We need a stronger joint for our desktop robot arms and small walking robots: a 12 V serial bus smart servo, about 5,000 a year. Customers want 4.9 N m at stall for a second or two, 450 degrees a second unloaded, and 1.57 N m rated. That is 1.6 kg on a 100 mm lever, held for two minutes from room temperature. Lifting it should draw no more than 17 W. It must know its angle to 0.1 degree after power-up, turn endlessly, and have under 0.5 degree of play. Indoor use, dry, -20 to 60 °C. Keep it under 90 g.

It has to fit our present brackets. They take a body of 45.5 x 25 mm and 36 mm deep over everything, with the output axis 10.1 mm from one end. Mounting faces are 32 mm apart, dropping to 29 mm at the output end so that 20 mm discs can turn there. M2 holes sit 20.5 mm apart across the body, at 8.3 and 29 mm from the axis in front, 8.3 and 32.75 mm behind. The front disc takes a 25-tooth, 5.9 mm spline; the rear one needs a pivot for its 6 mm bore. Both use M3 screws up to 6 mm long. Two three-pin Molex 5264 plugs, for chaining, enter from the rear between the disc and 17 mm from the axis. The bus is half-duplex TTL at 1 Mbit/s.

Factory cost should stay under $60. Our own small milling and gear shop makes it. The finest hob there is module 0.3, and we can't finish a hardened bore under 3 mm. There's money for one small mould, not a set.

# The design

**What 4.9 N m means inside a 25 mm body**

The stall torque sizes the teeth and bearings; the rated torque sets the heat. An output gear that fits the width has a pitch radius of about 8.75 mm, so stall puts 4.9 / 0.00875 = 560 N on its teeth, or about 600 N along the line of pressure. The rated load is 1.6 x 9.81 x 0.1 = 1.57 N m.

At 450 degrees a second the output turns at 75 rpm. A small 12 V motor runs at some 27,000 rpm, so the ratio must be near 350.

**The plugs push the motor away**

The plugs need the strip between the rear disc and 17 mm from the axis. A motor long enough for this torque would fill the same depth, so it goes beyond them, 25.5 mm from the output and parallel to it. A motor lying across the body would need a bevel stage.

I choose a brushed coreless motor, 16 x 20 mm, with 20 mN m and 4.8 A at stall. A brushless one would spare the brushes, but needs a three-phase drive on a small board and a tight budget.

**Four stages on three axes**

Three stages would each need about 7 : 1. With an 11-tooth pinion of module 0.5, the last wheel would have 77 teeth and a 38.5 mm pitch circle. Four stages fit: 44/9, 47/9, 51/12 and 35/11, together 345.25 : 1.

The first three use module 0.3, the finest hob. The last uses 0.5 with a 5.65 mm face: 560 / (5.65 x 0.5) = 198 MPa before the tooth form factor, against 330 MPa at module 0.3.

Putting the first and third gears on one axis would save a shaft. Those two meshes span at most 7.95 + 11.5 = 19.45 mm, short of the 25.5 mm to the motor. So there are three intermediate axes in a zigzag.

**Gears without fine hard bores**

Loose gears on fixed pins would need hardened bores. The first two intermediate pinions are only 2.25 and 3.15 mm across their roots, so the 3 mm bore that the shop can finish doesn't fit. Both are therefore one piece with their shafts, which turn in the case, and the third is made the same way.

The wheels are separate, so each tooth set can be hobbed. Part of each pinion's teeth is turned down, and the wheel's broached hole slides over these stubs. The teeth carry torque; retaining compound fills the 0.01 mm play and holds the wheel in place. Wheels and shafts are 16MnCr5, case-hardened. The motor pinion is through-hardened 42CrMo4, bonded on the motor shaft's flat.

**Bearings where load or speed asks for them**

The output runs in two 686 ball bearings, 13 mm between centres. The gear's 596 N splits into 372 N at the rear and 223 N in front, against a static rating of 440 N. A 100 mm lever adds 49 N outside the front bearing, which brings them to about 390 and 290 N at worst.

The first intermediate shaft turns at 5,300 rpm and gets a 682 and a 692 ball bearing. The slower two run in phosphor bronze bushes, which cost less and take less room. The hardest pressed sees 470 N on a 3 mm bore with 3.05 mm of contact: 51 MPa.

**One moulded output shaft**

The disc's spline has a module near 0.22, too fine for the hobs. The one affordable mould goes here: the shaft is metal injection moulded with spline, shoulders and bores. Its gear teeth are then hobbed and case-hardened, and its journals ground. Dished gear faces keep the sections even for moulding.

At the spline root, 5 mm across around the 3 mm thread, stall gives 16 x 4,900 x 5 / (π x (5⁴ - 3⁴)) = 229 MPa.

**Three milled pieces of aluminium**

A plastic case would be lighter and cheap per piece, but it needs a set of moulds, holds heat in and yields more under bearing loads. Die-cast covers need a set of tools, and every seat would still be machined. Milled 6061-T6, black anodised, needs no mould, though its cost at 5,000 a year is still to be worked out.

Two shells split along the output axis would cut both output bearing seats in half. Instead the seams lie across the axis, at 8.5 mm in front of the middle and 4.5 mm behind it. All bearing and bush seats in the middle case are cut in one set-up, and so are those in the front cover; dowels line the two up. Walls are mostly about 1 mm, with bosses at screws and bearings. A rib ties the output bearing's boss to the third shaft's, because the last mesh pushes them apart.

The middle case also holds the motor in a 16.2 mm sleeve. Paste fills the 0.1 mm gap and carries heat to the outside.

**Angle, board and wires**

A potentiometer has a dead zone and wears. A 12-bit magnetic encoder turns endlessly and resolves 360 / 4096 = 0.088 degree. Its 6 mm magnet sits in a brass carrier in the output shaft's rear end, 0.9 mm from the chip.

One 1 mm board lies behind the output, cut out round the motor. It carries the encoder and both sockets; drive and controller go on it too, but aren't laid out yet. Two rests at the sockets' edge, on the board's other face, take the push of a plug. Two short soldered leads feed the motor, and no wire crosses a moving joint.

**Assembly along one axis**

Bushes, dowels and bearings go into the middle case, then the motor from behind. The output shaft is pressed in with the rear bearing's inner ring backed. The first, third and second gears follow, are greased, and the front cover closes them in. Magnet, board and rear cover go on from behind. Four M2 x 22 screws clamp all three pieces.

For service, those screws free both covers. The front bearing slides on its journal, so that cover lifts off. The motor's screws lie under the wheels, so changing it means taking the gears out and unsoldering two leads.

**Check against the brief**

The model that follows doesn't yet have these changes asked for below: a stronger motor winding with more copper, closer tolerances and a 17 W limit in the controller, to meet the brief, and a braking resistor and a cut-out in the supply lead, to keep people safe. All of them hold up its release.

- Fit: met only at nominal size. The body is 45.22 x 24.72 mm, and 35.8 mm deep over spline and motor hump. Mounting faces, holes, spline, pivot and sockets follow the given sizes. But ISO 2768-m, the general tolerance, lets the length reach 45.52 mm, the depth about 36.1 and the pivot for the 6 mm bore 6.05; these need closer tolerances before release.
- Mass: not shown yet. The model gives 74.5 g. A rougher tally, with 32 g of case, 20 of gears and shafts, 20 of motor and 10 of the rest, gives about 82 g, too near the 90 allowed for a guess; to be weighed.
- Stall torque: missed on paper. The motor's net 19 mN m x 345.25 x 0.76 gives 5.0 N m, before any voltage lost in the drive. The 76% assumes a friction of 0.1; at 0.17 I expect only about 4.1 N m. Even at 0.1, a loss of 0.2 V misses 4.9 N m, and the torque fades as the winding warms during the stall: 12 x 4.8 = 58 W heat its 1 J/K or so by 5 K in 0.1 s, which already costs 2%. So the motor needs a stronger winding, sized once drive loss, friction and this fading are measured. At the same torque it gets just as hot: two seconds at 58 W add at least 116 K. From 60 °C that is 176 °C, and over 180 °C as its resistance rises, while the controller is to halve the torque at 150 °C. So the motor also needs more copper; whether the winding then stays below 150 °C for two seconds is to be tested. Its higher current must be limited to spare the teeth.
- Speed: to be tested. 27,000 / 345.25 is 78 rpm, or 469 degrees a second before gear drag.
- Rated torque for two minutes: to be tested. It asks 1,570 / (345.25 x 0.76) = 6 mN m of the motor, plus 1 for its own drag. At 4.2 mN m per ampere that is about 1.7 A, which puts 1.7² x 2.5 ohm = 7 W into the winding. The whole servo stores some 45 J/K, enough for over four minutes from 25 °C to the 70 °C cut-out, but the winding may reach its own limit first.
- 17 W when lifting: met on paper, by a limit still to be put in the controller. At full voltage the motor would take 12 x 1.7 = 20 W. The controller holds the whole servo, board included, at 17 W, which leaves the motor just under 17 / 1.7 = 10 V with the present winding and makes lifting about a quarter slower. It exceeds the limit only when 17 W can't move the output, and for two seconds at most. This load doesn't get that far: at standstill 17 W drives √(17 / 2.5) = 2.6 A through the winding, and 1.7 A lifts it.
- Angle: absolute at power-up, in steps of 0.088 degree. Accuracy to 0.1 degree is to be tested; the chip's own non-linearity can reach about 1 degree, so each finished servo is turned against a finer encoder, and its controller stores the corrections. Endless turning: met.
- Play: to be tested. The teeth give 0.21 degree at the output; with the journals I expect 0.4.
- -20 to 60 °C: to be tested. At 60 °C only 10 K remain before the cut-out, about a minute at rated torque. A safe stop is missed: with no brake, a raised load then falls. The drive must close the motor's winding through a resistor at the cut-out and on loss of supply, so that the load sinks slowly. A bare short at full speed could brake with (20 + 1) x 345.25 / 0.76 = 9.5 N m, about twice what the teeth bear. The resistor, and a switch that closes without supply, have to be worked out with the drive's layout; the sinking speed is then to be tested. Cold grease will cost torque.
- Bus at 1 Mbit/s: to be tested, once its driver is laid out.
- $60: not costed. A single mould, bronze bushes and stock bearings serve it; three milled pieces and the cut-out in the supply lead add to it. Price and machine hours for 5,000 a year must be worked out before release.

Weak spots: at stall I estimate 2,400 MPa on the tooth flanks, the static limit of case-hardened steel, so a blow beyond stall can damage them. Whether walking robots strike that hard has to be worked out, and the gears widened if so. A 25 mm lever at stall pulls with 196 N and takes the front bearing to about 490 N or, pulling the opposite way, the rear to 445 N, both over their rating. Larger bearings are needed, or the buyer's consent to levers of at least 31 mm at stall, which is still to be asked. A socket pin carries 3 A continuously. Two chained servos lifting at rated torque would take 2 x 1.7 = 3.4 A at full voltage, but 2 x 17 / 12 = 2.8 A within the 17 W. Three take 3 x 17 / 12 = 4.25 A even so and could overheat it. The supply lead that comes in the box therefore needs an electronic cut-out, not in the model yet, which opens when more than 3 A lasts for three seconds, longer than a stall. Every servo on that lead then loses its supply, and raised loads fall as long as the drive has no braking resistor. Longer chains need more leads.

design.py (build123d, millimetres) builds the pieces and their assembly, and ends with product, the parts list, where each made piece names the folder of its shop programs. Its other words: bodies: what moves as one, the first standing still; joins: how the copies of a body hold; joints: a tree, each at 0 in the pose drawn; couples: gears, screws, belts and cables; cables: drawn only; order: each copy with the way it comes from, and how far; show: about six seconds of the product at work; yearly: how many are made in a year; spec: the ratings, loads, sizes and flows of such a product; drives: what moves each axis; tools: tool points with their payload; tolerances: datums, sizes and fits that matter, by piece. Part 1 of 2:

FILE: design.py
"""Serial bus smart servo: 12 V, 4.9 N m at stall, 345 : 1, in a milled aluminium case."""
from collections import namedtuple
from math import acos, atan2, cos, degrees, dist, pi, radians, sin, tan

from build123d import *

# The servo's own frame: Z along the output axis toward the spline, 0 midway between the mounting ledges;
# X along the case, away from the output; Y across.


def polar(radius, angle, centre=(0, 0)):
    return centre[0] + radius * cos(radians(angle)), centre[1] + radius * sin(radians(angle))


def bearing_of(a, b):
    """The direction from a to b, in degrees."""
    return degrees(atan2(b[1] - a[1], b[0] - a[0]))


def both_sides(x, y):
    return [(x, y), (x, -y)]


# Case, outside
LENGTH, WIDTH, DEPTH = 45.22, 24.72, 35
NEAR_END = -10.11
FAR_END = NEAR_END + LENGTH
SIDE = WIDTH / 2
NEAR_CHAMFER, CORNER_R = 2.7, 2
LOW_FACE, LEDGE, PANEL = 14.5, 16, 17.1  # the rear low face and ledge mirror the front ones
FRONT_SEAM, REAR_SEAM = 8.5, -4.5
EDGE, SEAM_EDGE = 0.2, 0.1
LEDGE_START, DISC_CLEAR_R, LEDGE_TIP_R, REAR_LEDGE_R = 5.65, 11.2, 0.4, 0.8
EDGE_RUN_OUT = 1.7  # the low faces' chamfer ends this far before the ledges
PANEL_WIDTH, PANEL_TIP_R, PANEL_CHAMFER = 14, 0.6, 0.9
RECESS_D, RECESS_DEPTH, SHAFT_HOLE_D = 10.5, 0.4, 6.3
RELIEF_R, RELIEF_SIDE_R, RELIEF_END_R = 2, 1.3, 0.8
NOTCH_WIDTH, NOTCH_DEPTH = 2.5, 2.2
NOTCH_X = NEAR_END + 0.5  # centre of the notch's round end
HUMP = PANEL - DEPTH  # over the motor
HUMP_START, HUMP_WIDTH, HUMP_R = 16.3, 18.4, 2.5
HUMP_TAPER = 5  # its far corners are cut back to clear the mounting screws
IDLER_D, IDLER_END = 5.95, -17.7  # for the idler disc's 6 mm bore
WINDOW_X, WINDOW, WINDOW_R = 13.4, (5.8, 22.2), 1.1  # for two Molex 5264 plugs
PLUG_WAY = 14  # the rear ledge is open this wide between disc and window

# Screws and dowels
NEAR_SCREWS, FAR_SCREWS = both_sides(-7, 9.3), both_sides(32.75, 10)
CASE_SCREWS = NEAR_SCREWS + FAR_SCREWS
HEAD_D, HEAD_HEIGHT, HEAD_R, HEAD_HEX, HEX_MOUTH_D = 3.4, 1.3, 0.7, 1.5, 1.85
COUNTERBORE_D, COUNTERBORE_DEPTH = 4, 1.4
SCREW_LENGTH, SCREW_HOLE_D = 22, 2.3
MOUNT_Y = 10.25
NEAR_MOUNTS = both_sides(8.3, MOUNT_Y)
FRONT_MOUNTS = NEAR_MOUNTS + both_sides(29, MOUNT_Y)
REAR_MOUNTS = NEAR_MOUNTS + both_sides(32.75, MOUNT_Y)
Thread = namedtuple("Thread", "d pitch tapped drilled", defaults=[None])
MOUNT_THREAD = Thread(2, 0.4, 3, 3.7)  # depths
CASE_THREAD = Thread(2, 0.4, 5.1, 5.8)
POST_THREAD = Thread(1.6, 0.35, 3.6, 4.3)
HORN_THREAD = Thread(3, 0.5, 6)  # in spline and idler boss, for screws up to M3 x 6
HORN_CORE_D = HORN_THREAD.d - HORN_THREAD.pitch  # drilled through; a longer screw stops at the thread's end
MOUTH = 0.1  # countersink at tapped holes
NEAR_DOWEL, FAR_DOWEL = (-4.2, 10.3), (33.2, -6.9)
DOWELS = [NEAR_DOWEL, FAR_DOWEL]
DOWEL_D, DOWEL_LENGTH, DOWEL_SET = 2, 5, 3  # m6, driven DOWEL_SET deep into the middle case
DOWEL_SLIP_D, DOWEL_SLIP_DEPTH = 2.02, 2.3  # in the covers
REAM_ROOM, REAM_STOCK = 0.6, 0.15  # a hole goes this far past the reamer's end, and is this much under its size
REAM_PILOT_D = DOWEL_D - REAM_STOCK

# Gear train: 44/9 x 47/9 x 51/12 x 35/11 = 345. Modules begin at 0.3, the finest hob
# The last three stages share the room so that their flanks see 2400 MPa at stall and 1400 at the rated torque, at the inner point of single contact.
Stage = namedtuple("Stage", "module pinion wheel addendum backlash z0 z1")  # z0 to z1: the wheel's face
FIRST = Stage(0.3, 9, 44, 0.9, 0.03, 5.55, 6.35)
SECOND = Stage(0.3, 9, 47, 0.9, 0.03, 9.9, 11.2)
THIRD = Stage(0.3, 12, 51, 0.95, 0.025, 6.6, 9.65)
LAST = Stage(0.5, 11, 35, 0.95, 0.02, 0.7, 6.35)
PRESSURE_ANGLE, SHIFT, DEDENDUM, ROOT_ROUND = 20, 0.5, 1.25, 0.4  # the last three in modules, as the addendum is
Gear = namedtuple("Gear", "module teeth shift addendum thinning")


def pinion_of(stage):
    return Gear(stage.module, stage.pinion, SHIFT, stage.addendum, stage.backlash / 2)


def wheel_of(stage):
    return Gear(stage.module, stage.wheel, -SHIFT, stage.addendum, stage.backlash / 2)


def tip_r(gear):
    return gear.module * (gear.teeth / 2 + gear.shift + gear.addendum)


def root_r(gear):
    return gear.module * (gear.teeth / 2 + gear.shift - DEDENDUM)


def centres(stage):
    return stage.module * (stage.pinion + stage.wheel) / 2


OUTPUT_AT, MOTOR_AT = (0, 0), (25.5, 0)
FIRST_AT = polar(centres(FIRST), 146.5, MOTOR_AT)
THIRD_AT = polar(centres(LAST), -17)
SPAN = dist(THIRD_AT, FIRST_AT)
SPREAD = degrees(acos((SPAN**2 + centres(THIRD) ** 2 - centres(SECOND) ** 2) / (2 * SPAN * centres(THIRD))))
SECOND_AT = polar(centres(THIRD), bearing_of(THIRD_AT, FIRST_AT) - SPREAD, THIRD_AT)

# Pinion shafts. Each gear pin is one piece with its pinion, as no hardened bore this fine is ground
GEAR_PLAY = 0.075  # at each end of a pinion shaft
LEAD_IN, BUSH_PROUD = 0.3, 0.1
DECK_BUSH, COVER_BUSH, WEB_BUSH = FIRST.z0 - 0.25, SECOND.z1 + 0.2, LAST.z0 - 0.2  # the thrust faces of bushes and small bearings
JOURNAL_SHORT, JOURNAL_EDGE = 0.15, 0.1  # a journal ends this far before its bush or bearing does
FIRST_SEAT_D, SECOND_SEAT_D, THIRD_SEAT_D = 3.1, 4, 6.1  # the teeth are turned down to this where a wheel sits
SECOND_NECK_D, THIRD_NECK_D = 2.8, 4.2  # they bear on the bushes, and let the next wheel's rim pass
# A wheel's toothed hole slides over the stub teeth up to the full ones. The teeth carry the torque; retaining compound fills their play and holds the wheel on.
SEAT_PLAY, SEAT_TIP_CLEAR, SEAT_ROOT_LAND = 0.01, 0.03, 0.02  # across each tooth, over its tip, and what the broach takes off the drilled hole
SEAT_ROOT_CLEAR = 0.8  # the hole clears the pinion's rounded roots, in modules on the diameter
MOTOR_PINION_LENGTH, PINION_OVERHANG = 2, 0.2  # past the wheel that it drives
MOTOR_PINION_PLAY = 0.01  # its rim is too thin for a press fit: it slides onto the shaft's flat, which carries the torque, and is bonded

# Bushes. Their bores are drawn as fitted: they are reamed BUSH_CLOSING over and pressed in on a sizing pin, which closes them to H6.
Bush = namedtuple("Bush", "bore d length press flange_d", defaults=[0])
SMALL_BUSH = Bush(2, 3, 2.1, 0.016, 4)  # second shaft, 150 N and 43 MPa at stall
LARGE_BUSH = Bush(3.5, 5, 2.4, 0.02)  # third shaft's front, 360 N and 50 MPa
LONG_BUSH = Bush(3, 4.5, 3.4, 0.02)  # third shaft's rear, 470 N and 51 MPa
FLANGE, FLANGE_ROOM_D = 0.4, 4.2
NOSE = 0.5  # a plain bush's thinner end leads it in, and reaches the floor past the reamer's end
BUSH_CLOSING, RUNNING = 0.01, 0.01  # on diameters; the journals run H6/f6, as more play would be backlash

# Ball bearings, all open. Only the outer ring bears on the case; z: the rear face
Bearing = namedtuple("Bearing", "bore d width inner_ring_d outer_ring_bore relief_d z")
REAR_BEARING = Bearing(6, 13, 3.5, 7.8, 11.2, 11, -3.1)  # 686, static rating 440 N: 370 N at stall
FRONT_BEARING = REAR_BEARING._replace(z=9.9)  # 230 N at stall, 300 N with the force of a 100 lever
DECK_BEARING = Bearing(2, 5, 1.5, 2.9, 4.1, 4.4, DECK_BUSH - 1.5)  # 682, 50 N: 21 N from the first shaft
COVER_BEARING = Bearing(2, 6, 2.3, 3.1, 4.9, 5.4, COVER_BUSH)  # 692, 99 N: 53 N from the first shaft
RING_EDGE, BEARING_RELIEF = 0.1, 0.15
BEARING_PRESS, JOURNAL_FIT, BEARING_PLAY = 0.005, 0.005, 0.01
IN_LINE = 0.01  # the zone that holds the axes of all diameters of one shaft or bush

# Output shaft
SPLINE_TEETH, SPLINE_D, SPLINE_ROOT_D = 25, 5.9, 5  # 25T servo spline
SPLINE_TIP_LAND, SPLINE_ROOT_LAND = 0.14, 0.12
SPLINE_END, SPLINE_FACE_D, SPLINE_CHAMFER, HORN_MOUTH_D = 17.9, 4.9, 0.35, 3.4
SPLINE_START = 13.6
# The rear bearing is pressed up to the shaft's collar and locates it. The front one slides, so that the cover lifts off, and stands END_PLAY clear of its shoulder.
REAR_JOURNAL_D, FRONT_JOURNAL_D = REAR_BEARING.bore + JOURNAL_FIT, FRONT_BEARING.bore - JOURNAL_FIT
SHAFT_END, SHOULDER_D, END_PLAY = -3.2, 7, 0.15
GEAR_RIM_D, GEAR_DISH, GEAR_DISH_DRAFT = 12.4, 1.6, 0.2  # both faces are dished
STEM_D, STEM_LENGTH, STEM_BORE_DEPTH = 3, 2.6, 3  # the magnet carrier is bonded in, as hardening leaves this bore too uneven for a press fit
CARRIER_BORE = 1.5  # vents the cup as the magnet is bonded in
MAGNET_D, MAGNET_HEIGHT, GLUE_GAP = 6, 1.5, 0.05
CARRIER_D, CARRIER_FLOOR, CARRIER_CUP = 7.4, 0.8, 1.2

# Motor
MOTOR_D, MOTOR_LENGTH, MOTOR_FACE = 16, 20, 3.1
MOTOR_PILOT_D, MOTOR_PILOT, MOTOR_SHAFT_D = 5, 1, 1.5
PILOT_PLAY, MOTOR_SHAFT_PLAY = 0.01, 0.02
MOTOR_FLAT = 0.15  # deep; it is as long as the pinion, which stops at its end
MOTOR_SHAFT_END = FIRST.z1 + PINION_OVERHANG
MOTOR_HOLE_R, MOTOR_HOLE_DEPTH = 5, 3.6
MOTOR_SCREWS = both_sides(MOTOR_AT[0], MOTOR_HOLE_R)
TAG, TAG_Z = (1.6, 2, 0.4), -13.3  # solder tags
CUP_D, CUP_WALL, CUP_Z, AIR_GAP = 13.6, 0.6, (-17, -4.5), 0.2  # the self-supporting winding
SMALL_HOLE_D, SMALL_HEAD_D, SMALL_HEAD = 1.9, 3.6, 1.3  # for M1.6 pan heads
MOTOR_SCREW_SEAT = DECK_BUSH - SMALL_HEAD
PAN_HEAD_D, PAN_SCREW_LENGTH, CROSS_RECESS = 3.2, 4, (1.6, 0.4, 0.8)

# Case, inside
WALL = 1
FILLET, FINE_FILLET = 1.6, 1.3  # over the radius of the 3 and the 2.5 cutter
COLUMN_R, COVER_COLUMN_R = 2, 2.5  # metal round screws and dowels
SMALL_BOSS_R, LARGE_BOSS_R = 2.9, 3.4
MOUNT_BOSS_END = 11
DECK = DECK_BUSH - BUSH_PROUD
WHEEL_ROOM = COVER_BUSH + BUSH_PROUD
WEB = REAR_BEARING.z + REAR_BEARING.width
WEB_BACK, BEARING_BOSS_END = -0.7, -3.9
WELL_END, GEAR_ROOM_R = 15.3, 9.25  # the output gear's well reaches this far along the case, and into its end wall
DECK_HOLE_END = MOTOR_FACE - 0.6  # the holes through the deck end in the motor's sleeve
SLEEVE_D = 16.2  # clear of the can, which only its pilot locates; heat-conducting paste fills the gap
MOTOR_ROOM_D, MOTOR_ROOM_FLOOR = 16.6, -17.1
POSTS, POST_D = both_sides(7.4, 8.4), 3.8
REST, REST_D = (-7, 0), 2.4
SOCKET_RESTS, SOCKET_REST_D = both_sides(16.5, 6.7), 2  # they take the push of a plug
IDLER_BOSS_D = 6  # inside the rear cover, round the idler's thread

# Board
BOARD_FRONT, BOARD = -8, 1
BOARD_BACK = BOARD_FRONT - BOARD
BOARD_GAP, BOARD_END, BOARD_R, BOARD_MOTOR_R = 0.35, 21, 1, 8.5
SOCKET, SOCKET_WALL, SOCKET_PITCH = (4.9, 9.9, 5.9), 0.6, 2.5  # Molex 5267-03A
SOCKET_PIN_X, SOCKET_Y, SOCKET_PIN_OFFSET = 14.05, 5.45, 0.65
SOCKET_PIN_D, SOCKET_PIN_HOLE_D, SOCKET_TAIL = 0.7, 0.85, 3.4
SOCKETS = both_sides(SOCKET_PIN_X, SOCKET_Y)
LEAD_PADS, LEAD_HOLE_D, LEAD_D = both_sides(18.4, 9), 1.1, 1
CHIP, CHIP_LEAD, CHIP_PITCH = (4.9, 3.9, 1.6), (0.4, 1.05, 0.2), 1.27  # SOIC-8
FILM = 0.2  # on the idler's inner boss, between it and the board's parts


# ---------------------------------------------------------------- outlines


def at(z, sketch):
    return Pos(Z=z) * sketch


def kinks(sketch):
    """The vertices at which an outline has a corner."""
    ends = [(edge @ t, edge % t) for edge in sketch.edges() for t in (0, 1)]
    ways = {vertex: [way for place, way in ends if (place - Vector(vertex)).length < 1e-4] for vertex in sketch.vertices()}
    return ShapeList(vertex for vertex, (a, b) in ways.items() if a.cross(b).length > 0.01)


def band(x0, x1, width=2 * WIDTH):
    """All between two places along the case."""
    with BuildSketch() as strip:
        with Locations(((x0 + x1) / 2, 0)):
            Rectangle(x1 - x0, width)
    return strip.sketch


def land(points, radius):
    """A boss round the given points, which may run out through a wall."""
    with BuildSketch() as boss:
        with Locations(points):
            Circle(radius)
        for a, b in zip(points, points[1:]):
            with Locations(Location(((a[0] + b[0]) / 2, (a[1] + b[1]) / 2), bearing_of(a, b))):
                Rectangle(dist(a, b), 2 * radius)
    return boss.sketch


def wall_boss(place, radius):
    """A boss that stands against the nearer side wall."""
    return land([place, (place[0], 2 * place[1])], radius)


def case_outline():
    with BuildSketch() as outline:
        add(band(NEAR_END, FAR_END, WIDTH))
        chamfer(outline.vertices().group_by(Axis.X)[0], NEAR_CHAMFER)
        fillet(outline.vertices(), CORNER_R)
    return outline.sketch


def front_ledge():
    with BuildSketch() as ledge:
        add(band(LEDGE_START, FAR_END, WIDTH))
        Circle(DISC_CLEAR_R, mode=Mode.SUBTRACT)
        fillet(ledge.vertices().group_by(Axis.X)[0], LEDGE_TIP_R)
        with Locations([(x + RELIEF_R, y + RELIEF_R * y / abs(y)) for x, y in FAR_SCREWS]):
            RectangleRounded(4 * RELIEF_R, 4 * RELIEF_R, RELIEF_R, mode=Mode.SUBTRACT)
        fillet(kinks(ledge).group_by(Axis.X)[0], RELIEF_SIDE_R)
        fillet(kinks(ledge), RELIEF_END_R)
    return ledge.sketch


def front_panel():
    with BuildSketch() as panel:
        add(band(LEDGE_START, FAR_END, PANEL_WIDTH))
        Circle(DISC_CLEAR_R, mode=Mode.SUBTRACT)
        chamfer(panel.vertices().group_by(Axis.X)[-1], PANEL_CHAMFER)
        fillet(kinks(panel), PANEL_TIP_R)
    return panel.sketch


def rear_ledge():
    with BuildSketch() as ledge:
        add(case_outline())
        add(band(2 * NEAR_END, LEDGE_START), mode=Mode.SUBTRACT)
        Circle(DISC_CLEAR_R, mode=Mode.SUBTRACT)
        add(band(0, WINDOW_X, PLUG_WAY), mode=Mode.SUBTRACT)
        fillet(kinks(ledge).filter_by_position(Axis.X, 0, DISC_CLEAR_R), REAR_LEDGE_R)
        fillet(kinks(ledge), FILLET)
    return ledge.sketch


def rear_hump():
    with BuildSketch() as hump:
        add(band(HUMP_START, FAR_END, HUMP_WIDTH))
        chamfer(hump.vertices().group_by(Axis.X)[-1], HUMP_TAPER)
        fillet(hump.vertices(), HUMP_R)
    return hump.sketch


def socket_window():
    with BuildSketch() as window:
        with Locations((WINDOW_X, 0)):
            RectangleRounded(*WINDOW, WINDOW_R)
    return window.sketch


def edge_notch():
    return land([(NOTCH_X, 0), (NEAR_END - NOTCH_WIDTH, 0)], NOTCH_WIDTH / 2)


def room(wall=WALL, column=COLUMN_R, corner=FILLET):
    """The inside of the case: its walls, with a column in each corner for the screws and dowels."""
    with BuildSketch() as inside:
        add(band(NEAR_END + wall, FAR_END - wall, WIDTH - 2 * wall))
        with BuildSketch(mode=Mode.SUBTRACT):
            for screw in CASE_SCREWS:
                end, side = 2 * (FAR_END if screw[0] > 0 else NEAR_END), 2 * screw[1]
                held = sorted([screw] + [p for p in DOWELS if dist(p, screw) < 2 * COUNTERBORE_D], key=lambda p: abs(p[1]))
                corners = [(end, held[0][1]), *held, (held[-1][0], side), (end, side)]
                Polygon(*corners[:: 1 if end * side < 0 else -1], align=None)
            offset(amount=column)
    return pocket(inside.sketch, corner=corner)


def pocket(outline, *bosses, islands=(), corner=FILLET):
    """What bosses at the walls leave of an outline, with the corners that a cutter gives; islands stand free in it."""
    with BuildSketch() as left:
        add(outline)
        for boss in bosses:
            add(boss, mode=Mode.SUBTRACT)
        offset(amount=-corner)
        offset(amount=corner)
        for island in islands:
            add(island, mode=Mode.SUBTRACT)
    return left.sketch


def mount_bosses(places):
    return [wall_boss(place, COLUMN_R) for place in places]


def bearing_boss(bearing):
    return land([OUTPUT_AT], bearing.d / 2 + WALL)


def tied_bosses(*lands):
    """Bosses that run into each other, with the cutter's radius between them."""
    with BuildSketch() as boss:
        for part in lands:
            add(part)
        fillet(kinks(boss), FILLET)
    return boss.sketch


def bearing_and_rib(bearing):
    """The bearing's boss, tied to the third shaft's: the last mesh pushes them apart."""
    return tied_bosses(bearing_boss(bearing), land([OUTPUT_AT, THIRD_AT], LARGE_BOSS_R))


def cover_pockets():
    """The front cover's inside from the seam forward, as (outline, floor): gear room, wheel room, and two steps that follow the outer faces."""
    gears, bosses = room(column=COVER_COLUMN_R, corner=FINE_FILLET), [*mount_bosses(FRONT_MOUNTS), band(NEAR_END, NEAR_DOWEL[0])]
    tie = land([NEAR_MOUNTS[1], THIRD_AT], WALL)
    small = [tied_bosses(land([FIRST_AT], COVER_BEARING.d / 2 + WALL), land([FIRST_AT, SECOND_AT], SMALL_BOSS_R))]
    low_face = [land([OUTPUT_AT], DISC_CLEAR_R + WALL), band(NEAR_END, DISC_CLEAR_R), bearing_and_rib(FRONT_BEARING)]
    reliefs = [wall_boss(place, RELIEF_R + WALL) for place in FAR_SCREWS]
    return [
        (gears, FRONT_BEARING.z),
        (pocket(gears, *bosses, bearing_boss(FRONT_BEARING), corner=FINE_FILLET), WHEEL_ROOM),
        (pocket(gears, *bosses, bearing_and_rib(FRONT_BEARING), tie, islands=small, corner=FINE_FILLET), LOW_FACE - WALL),
        (pocket(gears, *bosses, *low_face, *reliefs, islands=small, corner=FINE_FILLET), LEDGE - WALL),
    ]


def gear_rooms():
    """The middle case's inside from the front seam backward, as (outline, floor): over the deck, and the output gear's well."""
    return [(outline + land([OUTPUT_AT], GEAR_ROOM_R), floor) for outline, floor in ((room(), DECK), (pocket(room(), band(WELL_END, FAR_END)), WEB))]


def board_rooms():
    """The middle case's inside from the rear seam forward, as (outline, floor)."""
    bosses = [land([MOTOR_AT], SLEEVE_D / 2 + WALL), band(MOTOR_AT[0], FAR_END), land([REST, (NEAR_END, 0)], REST_D / 2)]
    bosses += [wall_boss(place, POST_D / 2) for place in POSTS] + [land([place, MOTOR_AT], SOCKET_REST_D / 2) for place in SOCKET_RESTS]
    ribs = [bearing_and_rib(REAR_BEARING), band(NEAR_END, NEAR_DOWEL[0]), land([POSTS[1], (POSTS[1][0], THIRD_AT[1])], POST_D / 2)]
    ribs += [land([place, OUTPUT_AT], WALL) for place in POSTS] + [land([THIRD_AT, MOTOR_AT], LARGE_BOSS_R)]
    return [(pocket(room(), *bosses), BEARING_BOSS_END), (pocket(room(), *bosses, *ribs), WEB_BACK)]


def posts():
    with BuildSketch() as tops:
        for places, d in ((POSTS, POST_D), ([REST], REST_D), (SOCKET_RESTS, SOCKET_REST_D)):
            with Locations(places):
                Circle(d / 2)
    return tops.sketch


def rear_pockets():
    """The rear cover's inside from the seam backward, as (outline, floor)."""
    bosses = [*mount_bosses(NEAR_MOUNTS), land([(NOTCH_X, 0)], NOTCH_WIDTH / 2 + WALL)]
    under_ledge = pocket(room(), band(NEAR_END, WINDOW_X + 2 * WALL))
    return [(room(), -MOUNT_BOSS_END), (pocket(room(), *bosses, islands=[land([OUTPUT_AT], IDLER_BOSS_D / 2)]), WALL - LOW_FACE), (under_ledge, WALL - LEDGE)]


def board_outline():
    with BuildSketch() as board:
        add(room(WALL + BOARD_GAP, COLUMN_R + BOARD_GAP))
        add(band(BOARD_END, FAR_END), mode=Mode.SUBTRACT)
        with Locations(MOTOR_AT):
            Circle(BOARD_MOTOR_R, mode=Mode.SUBTRACT)
        fillet(kinks(board), BOARD_R)
    return board.sketch


# ---------------------------------------------------------------- teeth


def half_tooth(gear, radius):
    """Half the angle that an involute tooth spans at that radius, in degrees."""
    pressure, pitch_r = radians(PRESSURE_ANGLE), gear.module * gear.teeth / 2
    roll = acos(min(1, pitch_r * cos(pressure) / radius))
    thickness = gear.module * (pi / 2 + 2 * gear.shift * tan(pressure)) - gear.thinning
    return degrees(thickness / (2 * pitch_r) + tan(pressure) - pressure - tan(roll) + roll)


def gear_outline(gear, tip=None):
    """One tooth points along X."""
    foot = root_r(gear) + ROOT_ROUND * gear.module
    radii = foot, (foot + tip_r(gear)) / 2, tip or tip_r(gear)
    flank, pitch = [(r, half_tooth(gear, r)) for r in radii], 360 / gear.teeth
    rise, fall = ([polar(r, side * a) for r, a in flank] for side in (-1, 1))
    with BuildLine(mode=Mode.PRIVATE) as tooth:
        ThreePointArc(rise)
        Line(rise[-1], fall[-1])
        ThreePointArc(fall)
        ThreePointArc(fall[0], polar(root_r(gear), pitch / 2), polar(foot, pitch - flank[0][1]))
    with BuildSketch() as teeth:
        with BuildLine():
            add([edge.rotate(Axis.Z, k * pitch) for k in range(gear.teeth) for edge in tooth.edges()])
        make_face()
    return teeth.sketch


def seat_bore(pinion):
    """The hole that is drilled in a wheel before it is broached."""
    return round(2 * root_r(pinion) + SEAT_ROOT_CLEAR * pinion.module, 1)


def seat_corners(pinion, seat_d):
    """A wheel's toothed hole: close on the flanks of the pinion's stub teeth, clear at their tips and roots."""
    inner, outer = seat_bore(pinion) / 2 + SEAT_ROOT_LAND, seat_d / 2 + SEAT_TIP_CLEAR
    flank = [(r, half_tooth(pinion, r) + degrees(SEAT_PLAY / 2 / r)) for r in (inner, (inner + outer) / 2, outer)]
    tooth = [(r, -a) for r, a in flank] + flank[::-1]
    return [polar(r, 360 * k / pinion.teeth + a) for k in range(pinion.teeth) for r, a in tooth]


def spline_outline():
    pitch, tip, root = 360 / SPLINE_TEETH, degrees(SPLINE_TIP_LAND / SPLINE_D), degrees(SPLINE_ROOT_LAND / SPLINE_ROOT_D)
    tooth = [(SPLINE_ROOT_D, root - pitch / 2), (SPLINE_D, -tip), (SPLINE_D, tip), (SPLINE_ROOT_D, pitch / 2 - root)]
    with BuildSketch() as spline:
        Polygon(*[polar(d / 2, k * pitch + a) for k in range(SPLINE_TEETH) for d, a in tooth], align=None)
    return spline.sketch


def meshed(stage, wheel_at, wheel_angle, pinion_at):
    """The angle at which a pinion's teeth lie in its wheel's gaps."""
    line = bearing_of(wheel_at, pinion_at)
    return (line + 180 + 180 / stage.pinion - (wheel_angle - line) * stage.wheel / stage.pinion) % (360 / stage.pinion)


THIRD_ANGLE = meshed(LAST, OUTPUT_AT, 0, THIRD_AT)
SECOND_ANGLE = meshed(THIRD, THIRD_AT, THIRD_ANGLE, SECOND_AT)
FIRST_ANGLE = meshed(SECOND, SECOND_AT, SECOND_ANGLE, FIRST_AT)
MOTOR_ANGLE = meshed(FIRST, FIRST_AT, FIRST_ANGLE, MOTOR_AT)


# ---------------------------------------------------------------- holes, each from its mouth at z = 0 downward

UP = (Align.CENTER, Align.CENTER, Align.MIN)
DOWN = (Align.CENTER, Align.CENTER, Align.MAX)


def section(points):
    """Half a section about Z, from (diameter, z) points."""
    with BuildSketch(Plane.XZ) as half:
        Polygon(*[(d / 2, z) for d, z in points], align=None)
    return half.sketch


def turned(points):
    with BuildPart() as round_body:
        revolve(section(points), Axis.Z)
    return round_body.part


def drill_point(d):
    return d / 2 / tan(radians(59))


def tapped(thread, mouth=MOUTH):
    core, d = thread.d - thread.pitch, thread.d
    return turned([(0, 0), (d + 2 * mouth, 0), (d, -mouth), (d, -thread.tapped), (core, -thread.tapped), (core, -thread.drilled), (0, -thread.drilled - drill_point(core))])


def reamed(d, depth, pilot=REAM_PILOT_D, mouth=EDGE):
    drilled = depth + REAM_ROOM
    return turned([(0, 0), (d + 2 * mouth, 0), (d, -mouth), (d, -depth), (pilot, -depth), (pilot, -drilled), (0, -drilled - drill_point(pilot))])


def seat(d, depth, mouth=EDGE):
    return turned([(0, 0), (d + 2 * mouth, 0), (d, -mouth), (d, -depth), (0, -depth)])


def horn_thread():
    return seat(HORN_THREAD.d, HORN_THREAD.tapped, (HORN_MOUTH_D - HORN_THREAD.d) / 2)


def bearing_seat_d(bearing):
    return bearing.d - BEARING_PRESS


def stepped_seat(d, depth, relief_d, relief):
    return turned([(0, 0), (d + 2 * EDGE, 0), (d, -EDGE), (d, -depth), (relief_d, -depth), (relief_d, -depth - relief), (0, -depth - relief)])


def bearing_seat(bearing, relief=BEARING_RELIEF, proud=0):
    """With a relief under the inner ring."""
    return stepped_seat(bearing_seat_d(bearing), bearing.width - proud, bearing.relief_d, relief)


def bush_seat(bush):
    return stepped_seat(bush.d, bush.length - BUSH_PROUD - NOSE, bush.d - REAM_STOCK, NOSE)


def flanged_seat():
    """For the small bush, which stops on its flange."""
    step = FLANGE - BUSH_PROUD
    with BuildPart() as hole:
        Cylinder(FLANGE_ROOM_D / 2, step, align=DOWN)
        with Locations((0, 0, -step)):
            add(reamed(SMALL_BUSH.d, SMALL_BUSH.length, SMALL_BUSH.d - REAM_STOCK, MOUTH))
    return hole.part


def from_front(z, *places):
    return [Location((x, y, z)) for x, y in places]


def from_rear(z, *places):
    return [Location((x, y, z), (180, 0, 0)) for x, y in places]


def front_edges(builder):
    return builder.faces().filter_by(Plane.XY).group_by(Axis.Z)[-1].edges()


def rear_edges(builder):
    return builder.faces().filter_by(Plane.XY).group_by(Axis.Z)[0].edges()


# ---------------------------------------------------------------- case


def make_front_cover():
    with BuildPart() as cover:
        extrude(at(FRONT_SEAM, case_outline()), LOW_FACE - FRONT_SEAM)
        chamfer(rear_edges(cover), SEAM_EDGE)
        chamfer(front_edges(cover), EDGE)
        extrude(at(LOW_FACE, case_outline() & band(LEDGE_START - EDGE_RUN_OUT, FAR_END)), -EDGE)
        extrude(at(LOW_FACE, front_ledge()), LEDGE - LOW_FACE)
        chamfer(front_edges(cover), EDGE)
        extrude(at(LEDGE - EDGE, front_panel()), PANEL - LEDGE + EDGE)
        chamfer(front_edges(cover), EDGE)
        for outline, floor in cover_pockets():
            extrude(at(FRONT_SEAM, outline), floor - FRONT_SEAM, mode=Mode.SUBTRACT)
        with Locations(from_front(LOW_FACE, OUTPUT_AT)):
            CounterBoreHole(SHAFT_HOLE_D / 2, RECESS_D / 2, RECESS_DEPTH)
        with Locations(from_front(LOW_FACE, *NEAR_SCREWS)):
            CounterBoreHole(SCREW_HOLE_D / 2, COUNTERBORE_D / 2, COUNTERBORE_DEPTH)
        with Locations(from_front(LOW_FACE, *FAR_SCREWS)):
            Hole(SCREW_HOLE_D / 2)
        with Locations(from_front(LEDGE, *FRONT_MOUNTS)):
            add(tapped(MOUNT_THREAD), mode=Mode.SUBTRACT)
        with Locations(from_rear(FRONT_BEARING.z, OUTPUT_AT)):
            add(bearing_seat(FRONT_BEARING), mode=Mode.SUBTRACT)
        with Locations(from_rear(WHEEL_ROOM, FIRST_AT)):
            add(bearing_seat(COVER_BEARING, REAM_ROOM, BUSH_PROUD), mode=Mode.SUBTRACT)
        with Locations(from_rear(WHEEL_ROOM, SECOND_AT)):
            add(flanged_seat(), mode=Mode.SUBTRACT)
        with Locations(from_rear(WHEEL_ROOM, THIRD_AT)):
            add(bush_seat(LARGE_BUSH), mode=Mode.SUBTRACT)
        with Locations(from_rear(FRONT_SEAM, *DOWELS)):
            add(reamed(DOWEL_SLIP_D, DOWEL_SLIP_DEPTH), mode=Mode.SUBTRACT)
    return cover.part


def make_middle_case():
    with BuildPart() as case:
        extrude(at(REAR_SEAM, case_outline()), FRONT_SEAM - REAR_SEAM)
        chamfer(front_edges(case) + rear_edges(case), SEAM_EDGE)
        for outline, floor in gear_rooms():
            extrude(at(floor, outline), FRONT_SEAM - floor, mode=Mode.SUBTRACT)
        for outline, floor in board_rooms():
            extrude(at(REAR_SEAM, outline), floor - REAR_SEAM, mode=Mode.SUBTRACT)
        extrude(at(BOARD_FRONT, posts()), REAR_SEAM - BOARD_FRONT)
        with Locations(from_rear(REAR_SEAM, MOTOR_AT)):
            add(seat(SLEEVE_D, MOTOR_FACE - REAR_SEAM, LEAD_IN), mode=Mode.SUBTRACT)
            Hole(MOTOR_PILOT_D / 2)
        with Locations(from_front(DECK, *MOTOR_SCREWS)):
            CounterBoreHole(SMALL_HOLE_D / 2, SMALL_HEAD_D / 2, DECK - MOTOR_SCREW_SEAT)
        with Locations(from_front(WEB, OUTPUT_AT)):
            add(bearing_seat(REAR_BEARING, REAR_BEARING.z - BEARING_BOSS_END), mode=Mode.SUBTRACT)
        with Locations(from_front(DECK, FIRST_AT)):
            add(bearing_seat(DECK_BEARING, DECK_BEARING.z - DECK_HOLE_END, BUSH_PROUD), mode=Mode.SUBTRACT)
        with Locations(from_front(DECK, SECOND_AT)):
            add(flanged_seat(), mode=Mode.SUBTRACT)
        with Locations(from_front(WEB, THIRD_AT)):
            add(bush_seat(LONG_BUSH), mode=Mode.SUBTRACT)
        with Locations(from_front(FRONT_SEAM, *CASE_SCREWS)):
            Hole(SCREW_HOLE_D / 2)
        with Locations(from_front(FRONT_SEAM, *DOWELS) + from_rear(REAR_SEAM, *DOWELS)):
            add(reamed(DOWEL_D, DOWEL_SET), mode=Mode.SUBTRACT)
        with Locations(from_rear(BOARD_FRONT, *POSTS)):
            add(tapped(POST_THREAD), mode=Mode.SUBTRACT)
    return case.part


def make_rear_cover():
    with BuildPart() as cover:
        extrude(at(-LOW_FACE, case_outline()), LOW_FACE + REAR_SEAM)
        chamfer(front_edges(cover), SEAM_EDGE)
        chamfer(rear_edges(cover), EDGE)
        extrude(at(-LOW_FACE, case_outline() & band(LEDGE_START - EDGE_RUN_OUT, FAR_END)), EDGE)
        extrude(at(-LEDGE, rear_ledge()), LEDGE - LOW_FACE)
        chamfer(rear_edges(cover), EDGE)
        extrude(at(HUMP, rear_hump()), EDGE - LEDGE - HUMP)
        chamfer(rear_edges(cover), EDGE)
        add(turned([(0, -LOW_FACE), (IDLER_D, -LOW_FACE), (IDLER_D, IDLER_END + LEAD_IN), (IDLER_D - 2 * LEAD_IN, IDLER_END), (0, IDLER_END)]))
        for outline, floor in rear_pockets():
            extrude(at(floor, outline), REAR_SEAM - floor, mode=Mode.SUBTRACT)
        with Locations(from_front(WALL - LEDGE, MOTOR_AT)):
            Hole(MOTOR_ROOM_D / 2, WALL - LEDGE - MOTOR_ROOM_FLOOR)
        extrude(at(-LEDGE, socket_window()), LEDGE - LOW_FACE + WALL, mode=Mode.SUBTRACT)
        extrude(at(-LOW_FACE, edge_notch()), NOTCH_DEPTH, mode=Mode.SUBTRACT)
        with Locations(from_rear(IDLER_END, OUTPUT_AT)):
            add(horn_thread(), mode=Mode.SUBTRACT)
            Hole(HORN_CORE_D / 2)
        with Locations(from_rear(-LEDGE, *REAR_MOUNTS)):
            add(tapped(MOUNT_THREAD), mode=Mode.SUBTRACT)
        with Locations(from_front(REAR_SEAM, *CASE_SCREWS)):
            add(tapped(CASE_THREAD), mode=Mode.SUBTRACT)
        with Locations(from_front(REAR_SEAM, *DOWELS)):
            add(reamed(DOWEL_SLIP_D, DOWEL_SLIP_DEPTH), mode=Mode.SUBTRACT)
    return cover.part


# ---------------------------------------------------------------- gear train


def dishes():
    """The section of the ring that is cored out of each face of the output gear."""
    return [
        [(SHOULDER_D, face), (GEAR_RIM_D, face), (GEAR_RIM_D - 2 * GEAR_DISH_DRAFT, floor), (SHOULDER_D + 2 * GEAR_DISH_DRAFT, floor)]
        for face, floor in ((LAST.z0, LAST.z0 + GEAR_DISH), (LAST.z1, LAST.z1 - GEAR_DISH))
    ]


def spline(draft=0):
    foot = SPLINE_END - SPLINE_CHAMFER
    with BuildPart() as teeth:
        extrude(at(SPLINE_START, spline_outline()), SPLINE_END - SPLINE_START, taper=draft)
        revolve(section([(SPLINE_FACE_D, SPLINE_END), (FRONT_BEARING.bore, SPLINE_END), (FRONT_BEARING.bore, foot)]), Axis.Z, mode=Mode.SUBTRACT)
    return teeth.part


def output_rear_profile():
    """(diameter, z) from the rear end to the gear."""
    return [(REAR_BEARING.bore - 2 * LEAD_IN, SHAFT_END), (REAR_JOURNAL_D, SHAFT_END + LEAD_IN), (REAR_JOURNAL_D, WEB), (SHOULDER_D, WEB), (SHOULDER_D, LAST.z0)]


def output_front_profile():
    """(diameter, z) from the spline's foot to the gear."""
    shoulder = FRONT_BEARING.z - END_PLAY
    return [(FRONT_JOURNAL_D, SPLINE_START), (FRONT_JOURNAL_D, shoulder), (SHOULDER_D, shoulder), (SHOULDER_D, LAST.z1)]


def make_output_shaft():
    with BuildPart() as shaft:
        revolve(section([(0, SHAFT_END), *output_rear_profile(), *output_front_profile()[::-1], (0, SPLINE_START)]), Axis.Z)
        extrude(at(LAST.z0, gear_outline(wheel_of(LAST))), LAST.z1 - LAST.z0)
        for dish in dishes():
            revolve(section(dish), Axis.Z, mode=Mode.SUBTRACT)
        add(spline())
        Hole(HORN_CORE_D / 2)
        with Locations(from_front(SPLINE_END, OUTPUT_AT)):
            add(horn_thread(), mode=Mode.SUBTRACT)
        with Locations(from_rear(SHAFT_END, OUTPUT_AT)):
            add(seat(STEM_D, STEM_BORE_DEPTH), mode=Mode.SUBTRACT)
    return shaft.part


def bush_journal(bush):
    return bush.bore - RUNNING, bush.length - JOURNAL_SHORT


def bearing_journal(bearing):
    return bearing.bore - JOURNAL_FIT, bearing.width - JOURNAL_SHORT


# A pinion shaft: each journal as (diameter, reach past its thrust face), and (diameter, z) along what lies between them, from the rear
Shaft = namedtuple("Shaft", "gear rear front body")
FIRST_TIP, SECOND_TIP, THIRD_TIP = (2 * tip_r(pinion_of(stage)) for stage in (SECOND, THIRD, LAST))
DECK_SHOULDER, WEB_SHOULDER, COVER_SHOULDER = DECK_BUSH + GEAR_PLAY, WEB_BUSH + GEAR_PLAY, COVER_BUSH - GEAR_PLAY
FIRST_SHAFT = Shaft(pinion_of(SECOND), bearing_journal(DECK_BEARING), bearing_journal(COVER_BEARING), [
    (FIRST_SEAT_D - 2 * EDGE, DECK_SHOULDER), (FIRST_SEAT_D, DECK_SHOULDER + EDGE), (FIRST_SEAT_D, FIRST.z1), (FIRST_TIP, FIRST.z1), (FIRST_TIP, COVER_SHOULDER),
])
SECOND_SHAFT = Shaft(pinion_of(THIRD), bush_journal(SMALL_BUSH), bush_journal(SMALL_BUSH), [
    (SECOND_NECK_D, DECK_SHOULDER), (SECOND_NECK_D, THIRD.z0), (SECOND_TIP, THIRD.z0), (SECOND_TIP, SECOND.z0), (SECOND_SEAT_D, SECOND.z0),
    (SECOND_SEAT_D, SECOND.z1 - EDGE), (SECOND_SEAT_D - 2 * EDGE, SECOND.z1), (SECOND_NECK_D, SECOND.z1), (SECOND_NECK_D, COVER_SHOULDER),
])
THIRD_SHAFT = Shaft(pinion_of(LAST), bush_journal(LONG_BUSH), bush_journal(LARGE_BUSH), [
    (THIRD_TIP, WEB_SHOULDER), (THIRD_TIP, THIRD.z0), (THIRD_SEAT_D, THIRD.z0),
    (THIRD_SEAT_D, THIRD.z1 - LEAD_IN), (THIRD_SEAT_D - 2 * LEAD_IN, THIRD.z1), (THIRD_NECK_D, THIRD.z1), (THIRD_NECK_D, COVER_SHOULDER),
])


def journal_profile(journal, shoulder, way):
    """(diameter, z) from a journal's end to its shoulder; way is -1 at the rear and 1 at the front."""
    d, reach = journal
    end = shoulder + way * (GEAR_PLAY + reach)
    return [(d - 2 * JOURNAL_EDGE, end), (d, end - way * JOURNAL_EDGE), (d, shoulder)]


def journals(shaft):
    return journal_profile(shaft.rear, shaft.body[0][1], -1), journal_profile(shaft.front, shaft.body[-1][1], 1)


def shaft_profile(shaft):
    """(diameter, z) along a pinion shaft before it is hobbed, from the rear."""
    rear, front = journals(shaft)
    return [*rear, *shaft.body, *front[::-1]]


def toothed_span(shaft):
    levels = [z for d, z in shaft.body if d > 2 * root_r(shaft.gear)]
    return min(levels), max(levels)


def pinion_shaft(shaft):
    profile, (z0, z1) = shaft_profile(shaft), toothed_span(shaft)
    with BuildPart() as pinion:
        revolve(section([(0, profile[0][1]), *profile, (0, profile[-1][1])]), Axis.Z)
        with BuildSketch(Plane.XY.offset(z0)):
            Circle(2 * tip_r(shaft.gear))
            add(gear_outline(shaft.gear, tip_r(shaft.gear) + SEAT_TIP_CLEAR), mode=Mode.SUBTRACT)
        extrude(amount=z1 - z0, mode=Mode.SUBTRACT)
    return pinion.part


def make_first_pinion_shaft():
    return pinion_shaft(FIRST_SHAFT)


def make_second_pinion_shaft():
    return pinion_shaft(SECOND_SHAFT)


def make_third_pinion_shaft():
    return pinion_shaft(THIRD_SHAFT)


def wheel(stage, pinion, seat_d):
    with BuildPart() as disc:
        with BuildSketch():
            add(gear_outline(wheel_of(stage)))
            Polygon(*seat_corners(pinion, seat_d), align=None, mode=Mode.SUBTRACT)
        extrude(amount=stage.z1 - stage.z0)
    return disc.part


def make_first_wheel():
    return wheel(FIRST, FIRST_SHAFT.gear, FIRST_SEAT_D)


def make_second_wheel():
    return wheel(SECOND, SECOND_SHAFT.gear, SECOND_SEAT_D)


def make_third_wheel():
    return wheel(THIRD, THIRD_SHAFT.gear, THIRD_SEAT_D)


def motor_pinion_hole():
    radius = (MOTOR_SHAFT_D + MOTOR_PINION_PLAY) / 2
    with BuildSketch() as hole:
        Circle(radius)
        add(band(radius - MOTOR_FLAT, MOTOR_SHAFT_D), mode=Mode.SUBTRACT)
    return hole.sketch


def make_motor_pinion():
    with BuildPart() as pinion:
        with BuildSketch():
            add(gear_outline(pinion_of(FIRST)))
            add(motor_pinion_hole(), mode=Mode.SUBTRACT)
        extrude(amount=MOTOR_PINION_LENGTH)
    return pinion.part


def bush_profile(bush):
    """(diameter, z) along the outside, from the end that enters the seat to the thrust face at z = 0."""
    d, tip, end = bush.d + bush.press, bush.d - 2 * MOUTH, -bush.length
    if bush.flange_d:
        return [(tip, end), (d, end + EDGE), (d, -FLANGE), (bush.flange_d, -FLANGE), (bush.flange_d, 0)]
    return [(tip, end), (tip, end + NOSE), (d, end + NOSE + MOUTH), (d, 0)]


def bush_body(bush):
    with BuildPart() as sleeve:
        revolve(section([(0, -bush.length), *bush_profile(bush), (0, 0)]), Axis.Z)
        add(seat(bush.bore, bush.length, MOUTH), mode=Mode.SUBTRACT)
    return sleeve.part


def make_small_bush():
    return bush_body(SMALL_BUSH)


def make_large_bush():
    return bush_body(LARGE_BUSH)


def make_long_bush():
    return bush_body(LONG_BUSH)


# ---------------------------------------------------------------- encoder and electrics


def carrier_profile():
    """(diameter, z) from the stem's end to the cup's rim; z = 0 lies on the output shaft's end."""
    stem = STEM_D - GLUE_GAP
    return [(stem - 2 * MOUTH, STEM_LENGTH), (stem, STEM_LENGTH - LEAD_IN), (stem, 0), (CARRIER_D, 0), (CARRIER_D, -CARRIER_FLOOR - CARRIER_CUP)]


def make_magnet_carrier():
    rim = -CARRIER_FLOOR - CARRIER_CUP
    with BuildPart() as carrier:
        revolve(section([(0, STEM_LENGTH), *carrier_profile(), (0, rim)]), Axis.Z)
        with Locations(from_rear(rim, OUTPUT_AT)):
            add(seat(MAGNET_D + GLUE_GAP, CARRIER_CUP), mode=Mode.SUBTRACT)
        Hole(CARRIER_BORE / 2)
    return carrier.part


def socket_pins():
    return [(x, y + k * SOCKET_PITCH) for x, y in SOCKETS for k in (-1, 0, 1)]


def make_control_board():
    with BuildPart() as board:
        extrude(board_outline(), BOARD)
        for places, d in ((POSTS, SMALL_HOLE_D), (socket_pins(), SOCKET_PIN_HOLE_D), (LEAD_PADS, LEAD_HOLE_D)):
            with Locations(places):
                Hole(d / 2)
    return board.part


def make_insulating_film():
    with BuildPart() as film:
        with BuildSketch():
            Circle(IDLER_BOSS_D / 2)
        extrude(amount=FILM)
    return film.part

# ---------------------------------------------------------------- bought parts


def make_motor():
    """The can with its magnet, end cap and solder tags; z = 0 is its face."""
    front, rear, pilot = CUP_Z[1] + AIR_GAP, CUP_Z[0] - AIR_GAP, MOTOR_PILOT_D - PILOT_PLAY
    with BuildPart() as motor:
        Cylinder(MOTOR_D / 2, MOTOR_LENGTH, align=DOWN)
        chamfer(motor.edges().filter_by(GeomType.CIRCLE), LEAD_IN)
        add(turned([(0, 0), (pilot, 0), (pilot, MOTOR_PILOT - LEAD_IN), (MOTOR_PILOT_D - 2 * LEAD_IN, MOTOR_PILOT), (0, MOTOR_PILOT)]))
        outer, inner, bore = CUP_D + 2 * AIR_GAP, CUP_D - 2 * (CUP_WALL + AIR_GAP), MOTOR_SHAFT_D + MOTOR_SHAFT_PLAY
        disc = CUP_Z[0] + CUP_WALL + AIR_GAP
        hollow = [(0, MOTOR_PILOT), (bore, MOTOR_PILOT), (bore, disc), (inner, disc), (inner, front), (outer, front), (outer, rear), (0, rear)]
        revolve(section(hollow), Axis.Z, mode=Mode.SUBTRACT)
        with Locations(from_front(0, *both_sides(0, MOTOR_HOLE_R))):
            Hole(POST_THREAD.d / 2, MOTOR_HOLE_DEPTH)
        with Locations(from_front(TAG_Z - MOTOR_FACE, *both_sides(0, (MOTOR_D + TAG[1]) / 2 - EDGE))):
            Box(*TAG)
    return motor.part


def make_motor_rotor():
    """Shaft, commutator disc and copper cup."""
    end, (rear, front), inner = MOTOR_SHAFT_END - MOTOR_FACE, CUP_Z, CUP_D - 2 * CUP_WALL
    shaft = [(0, end), (MOTOR_SHAFT_D - 2 * EDGE, end), (MOTOR_SHAFT_D, end - LEAD_IN), (MOTOR_SHAFT_D, rear + CUP_WALL)]
    with BuildPart() as rotor:
        revolve(section([*shaft, (inner, rear + CUP_WALL), (inner, front), (CUP_D, front), (CUP_D, rear), (0, rear)]), Axis.Z)
        extrude(at(end, band(MOTOR_SHAFT_D / 2 - MOTOR_FLAT, MOTOR_SHAFT_D)), -MOTOR_PINION_LENGTH, mode=Mode.SUBTRACT)
    return rotor.part


def ring(bore, d, height, edge=0):
    with BuildPart() as plain:
        Cylinder(d / 2, height, align=UP)
        Hole(bore / 2)
        if edge:
            chamfer(plain.edges().filter_by(GeomType.CIRCLE), edge)
    return plain.part


def outer_ring(bearing):
    return ring(bearing.outer_ring_bore, bearing.d, bearing.width, RING_EDGE)


def inner_ring(bearing):
    with BuildPart() as inner:
        add(ring(bearing.bore, bearing.inner_ring_d, bearing.width, RING_EDGE))
        with Locations((0, 0, bearing.width / 4)):
            add(ring(bearing.inner_ring_d, bearing.outer_ring_bore - BEARING_PLAY, bearing.width / 2))
    return inner.part


def make_front_bearing_outer_ring():
    return outer_ring(FRONT_BEARING)


def make_front_bearing_inner_ring():
    return inner_ring(FRONT_BEARING)


def make_rear_bearing_outer_ring():
    return outer_ring(REAR_BEARING)


def make_rear_bearing_inner_ring():
    return inner_ring(REAR_BEARING)


def make_deck_bearing_outer_ring():
    return outer_ring(DECK_BEARING)


def make_deck_bearing_inner_ring():
    return inner_ring(DECK_BEARING)


def make_cover_bearing_outer_ring():
    return outer_ring(COVER_BEARING)


def make_cover_bearing_inner_ring():
    return inner_ring(COVER_BEARING)


def rod(d, length):
    with BuildPart() as plain:
        Cylinder(d / 2, length, align=UP)
        chamfer(plain.edges().filter_by(GeomType.CIRCLE), EDGE)
    return plain.part


def make_dowel():
    return rod(DOWEL_D, DOWEL_LENGTH)


def make_encoder_magnet():
    return rod(MAGNET_D, MAGNET_HEIGHT)


def make_case_screw():
    with BuildPart() as screw:
        Cylinder(HEAD_D / 2, HEAD_HEIGHT, align=UP)
        fillet(front_edges(screw), HEAD_R)
        Cylinder(CASE_THREAD.d / 2, SCREW_LENGTH, align=DOWN)
        chamfer(rear_edges(screw), EDGE)
        with BuildSketch(Plane.XY.offset(HEAD_HEIGHT)):
            RegularPolygon(HEAD_HEX / 2, 6, major_radius=False)
        extrude(amount=LEAD_IN - HEAD_HEIGHT, mode=Mode.SUBTRACT)
        revolve(section([(0, HEAD_HEIGHT), (HEX_MOUTH_D, HEAD_HEIGHT), (0, HEAD_HEIGHT - HEX_MOUTH_D / 2)]), Axis.Z, mode=Mode.SUBTRACT)
    return screw.part


def make_small_screw():
    """ISO 7045 M1.6 x 4."""
    with BuildPart() as screw:
        Cylinder(PAN_HEAD_D / 2, SMALL_HEAD, align=UP)
        fillet(front_edges(screw), HEAD_R)
        Cylinder(POST_THREAD.d / 2, PAN_SCREW_LENGTH, align=DOWN)
        chamfer(rear_edges(screw), EDGE)
        with Locations([Location((0, 0, SMALL_HEAD), (0, 0, turn)) for turn in (0, 90)]):
            Box(*CROSS_RECESS, align=DOWN, mode=Mode.SUBTRACT)
    return screw.part


def make_bus_socket():
    """A shrouded header with a keyway, opening along +Z; the middle pin stands on the origin."""
    deep, wide, high = SOCKET
    with BuildPart() as socket:
        with Locations((-SOCKET_PIN_OFFSET, 0, 0)):
            Box(*SOCKET, align=UP)
        with Locations((-SOCKET_PIN_OFFSET, 0, 2 * SOCKET_WALL)):
            Box(deep - 2 * SOCKET_WALL, wide - 2 * SOCKET_WALL, high, align=UP, mode=Mode.SUBTRACT)
        with Locations((-SOCKET_PIN_OFFSET - deep / 2, 0, high / 2)):
            Box(2 * SOCKET_WALL, 2 * SOCKET_PITCH, high, align=UP, mode=Mode.SUBTRACT)
        with Locations([(0, k * SOCKET_PITCH, -SOCKET_TAIL) for k in (-1, 0, 1)]):
            Cylinder(SOCKET_PIN_D / 2, SOCKET_TAIL + high - SOCKET_WALL, align=UP)
    return socket.part


def make_encoder_chip():
    with BuildPart() as chip:
        Box(*CHIP, align=UP)
        with GridLocations(CHIP_PITCH, CHIP[1] + CHIP_LEAD[1], 4, 2):
            Box(*CHIP_LEAD, align=UP)
    return chip.part


# ---------------------------------------------------------------- assembly

SERVO = Plane(origin=(0, 0, FAR_END), x_dir=(0, 0, -1), z_dir=(0, -1, 0)).location
FORWARD, BACKWARD = [0, -1, 0], [0, 1, 0]


def put(place, z, turn=0):
    return SERVO * Location((*place, z), (0, 0, turn))


def put_reversed(place, z):
    return SERVO * Location((*place, z), (180, 0, 0))


def point(place, z):
    return list(put(place, z).position)


if __name__ == "__main__":
    small_bush, dowel = make_small_bush(), make_dowel()
    case_screw, small_screw, bus_socket = make_case_screw(), make_small_screw(), make_bus_socket()
    head_seats = from_front(LOW_FACE - COUNTERBORE_DEPTH, *NEAR_SCREWS) + from_front(LOW_FACE, *FAR_SCREWS)
    assembly = Compound(children=[
        SERVO * make_middle_case(),  # Middle case-1
        SERVO * make_front_cover(),  # Front cover-1
        SERVO * make_rear_cover(),  # Rear cover-1
        *[SERVO * place * case_screw for place in head_seats],  # Case screw, thread lock
        *[put(place, z) * dowel for z in (FRONT_SEAM - DOWEL_SET, REAR_SEAM + DOWEL_SET - DOWEL_LENGTH) for place in DOWELS],  # Dowel
        SERVO * make_output_shaft(),  # Output shaft-1
        put(OUTPUT_AT, REAR_BEARING.z) * make_rear_bearing_outer_ring(),  # Rear bearing outer ring-1
        put(OUTPUT_AT, REAR_BEARING.z) * make_rear_bearing_inner_ring(),  # Rear bearing inner ring-1
        put(OUTPUT_AT, FRONT_BEARING.z) * make_front_bearing_outer_ring(),  # Front bearing outer ring-1
        put(OUTPUT_AT, FRONT_BEARING.z) * make_front_bearing_inner_ring(),  # Front bearing inner ring-1
        put(THIRD_AT, 0, THIRD_ANGLE) * make_third_pinion_shaft(),  # Third pinion shaft-1
        put(THIRD_AT, THIRD.z0, THIRD_ANGLE) * make_third_wheel(),  # Third wheel-1
        put(SECOND_AT, 0, SECOND_ANGLE) * make_second_pinion_shaft(),  # Second pinion shaft-1
        put(SECOND_AT, SECOND.z0, SECOND_ANGLE) * make_second_wheel(),  # Second wheel-1
        put(FIRST_AT, 0, FIRST_ANGLE) * make_first_pinion_shaft(),  # First pinion shaft-1
        put(FIRST_AT, FIRST.z0, FIRST_ANGLE) * make_first_wheel(),  # First wheel-1
        put(FIRST_AT, DECK_BEARING.z) * make_deck_bearing_outer_ring(),  # Deck bearing outer ring-1
        put(FIRST_AT, DECK_BEARING.z) * make_deck_bearing_inner_ring(),  # Deck bearing inner ring-1
        put(FIRST_AT, COVER_BEARING.z) * make_cover_bearing_outer_ring(),  # Cover bearing outer ring-1
        put(FIRST_AT, COVER_BEARING.z) * make_cover_bearing_inner_ring(),  # Cover bearing inner ring-1
        put(SECOND_AT, DECK_BUSH) * small_bush,  # Small bush-1
        put_reversed(SECOND_AT, COVER_BUSH) * small_bush,  # Small bush-2
        put(THIRD_AT, WEB_BUSH) * make_long_bush(),  # Long bush-1
        put_reversed(THIRD_AT, COVER_BUSH) * make_large_bush(),  # Large bush-1
        put(MOTOR_AT, MOTOR_FACE) * make_motor(),  # Motor-1
        put(MOTOR_AT, MOTOR_FACE, MOTOR_ANGLE) * make_motor_rotor(),  # Motor rotor-1
        put(MOTOR_AT, MOTOR_SHAFT_END - MOTOR_PINION_LENGTH, MOTOR_ANGLE) * make_motor_pinion(),  # Motor pinion-1
        *[put(place, MOTOR_SCREW_SEAT) * small_screw for place in MOTOR_SCREWS],  # Motor screw, thread lock
        put(OUTPUT_AT, SHAFT_END) * make_magnet_carrier(),  # Magnet carrier-1
        put(OUTPUT_AT, SHAFT_END - CARRIER_FLOOR - MAGNET_HEIGHT) * make_encoder_magnet(),  # Encoder magnet-1
        put(OUTPUT_AT, BOARD_BACK) * make_control_board(),  # Control board-1
        put(OUTPUT_AT, BOARD_FRONT) * make_encoder_chip(),  # Encoder chip-1
        *[put_reversed(place, BOARD_BACK) * bus_socket for place in SOCKETS],  # Bus socket
        *[put_reversed(place, BOARD_BACK) * small_screw for place in POSTS],  # Board screw, thread lock
        put(OUTPUT_AT, -MOUNT_BOSS_END) * make_insulating_film(),  # Insulating film-1
    ])


def copies(name, *numbers):
    return [f"{name}-{k}" for k in numbers]


def step(names, way=FORWARD, travel=30):
    return {"put": names, "from": way, "travel": travel}


def group(name, first, *steps):
    return {"group": name, "steps": [{"put": first}, *steps]}


def hinge(name, place, z):
    return {"name": name, "type": "hinge", "on": "case", "moves": name, "at": point(place, z), "axis": FORWARD}


def mesh(follows, drive, stage, pinion, wheel_copy):
    return {"follows": follows, "drive": drive, "ratio": -stage.wheel / stage.pinion, "between": [pinion, wheel_copy]}


def motor_lead(side, finish):
    tag, pad = (MOTOR_AT[0] - TAG[0] / 2, side * (MOTOR_D + TAG[1]) / 2), (LEAD_PADS[0][0], side * LEAD_PADS[0][1])
    return {"d": LEAD_D, "finish": finish, "through": [["case", point(tag, TAG_Z), [0, 0, 1]], ["case", point(pad, BOARD_BACK), FORWARD]]}


def rings(name):
    return [f"{name} bearing outer ring-1", f"{name} bearing inner ring-1"]


def fit(place, d, z, size="H6", position=0.02):
    """A bore or a journal; one that has no position is a datum, or only takes glue."""
    return {"at": [*place, z], "d": d, "size": size, **({"position": position, "ra": 0.8} if position else {})}


def level(place, d, z, band=0.02):
    """A face round a place, given by a diameter on it."""
    return {"at": [place[0] + d / 2, place[1], z], "place": band}


def case_tolerances(bearing, dowel_hole_d, *features):
    """Seam, bearing seat and far dowel as datums; all that carries a gear is cut in their set-up, within 0.01 of its place."""
    inward = 1 if bearing.z > FRONT_SEAM else -1
    datums = [[WELL_END, SIDE - WALL / 2, FRONT_SEAM], [*OUTPUT_AT, bearing.z + bearing.width / 2], [*FAR_DOWEL, FRONT_SEAM + inward]]
    return {"general": "ISO 2768-mK", "datums": datums, "features": [fit(NEAR_DOWEL, dowel_hole_d, FRONT_SEAM + inward, "H7"), *features]}


def bearing_floor(place, bearing, z):
    return level(place, (bearing.d + bearing.relief_d) / 2, z)
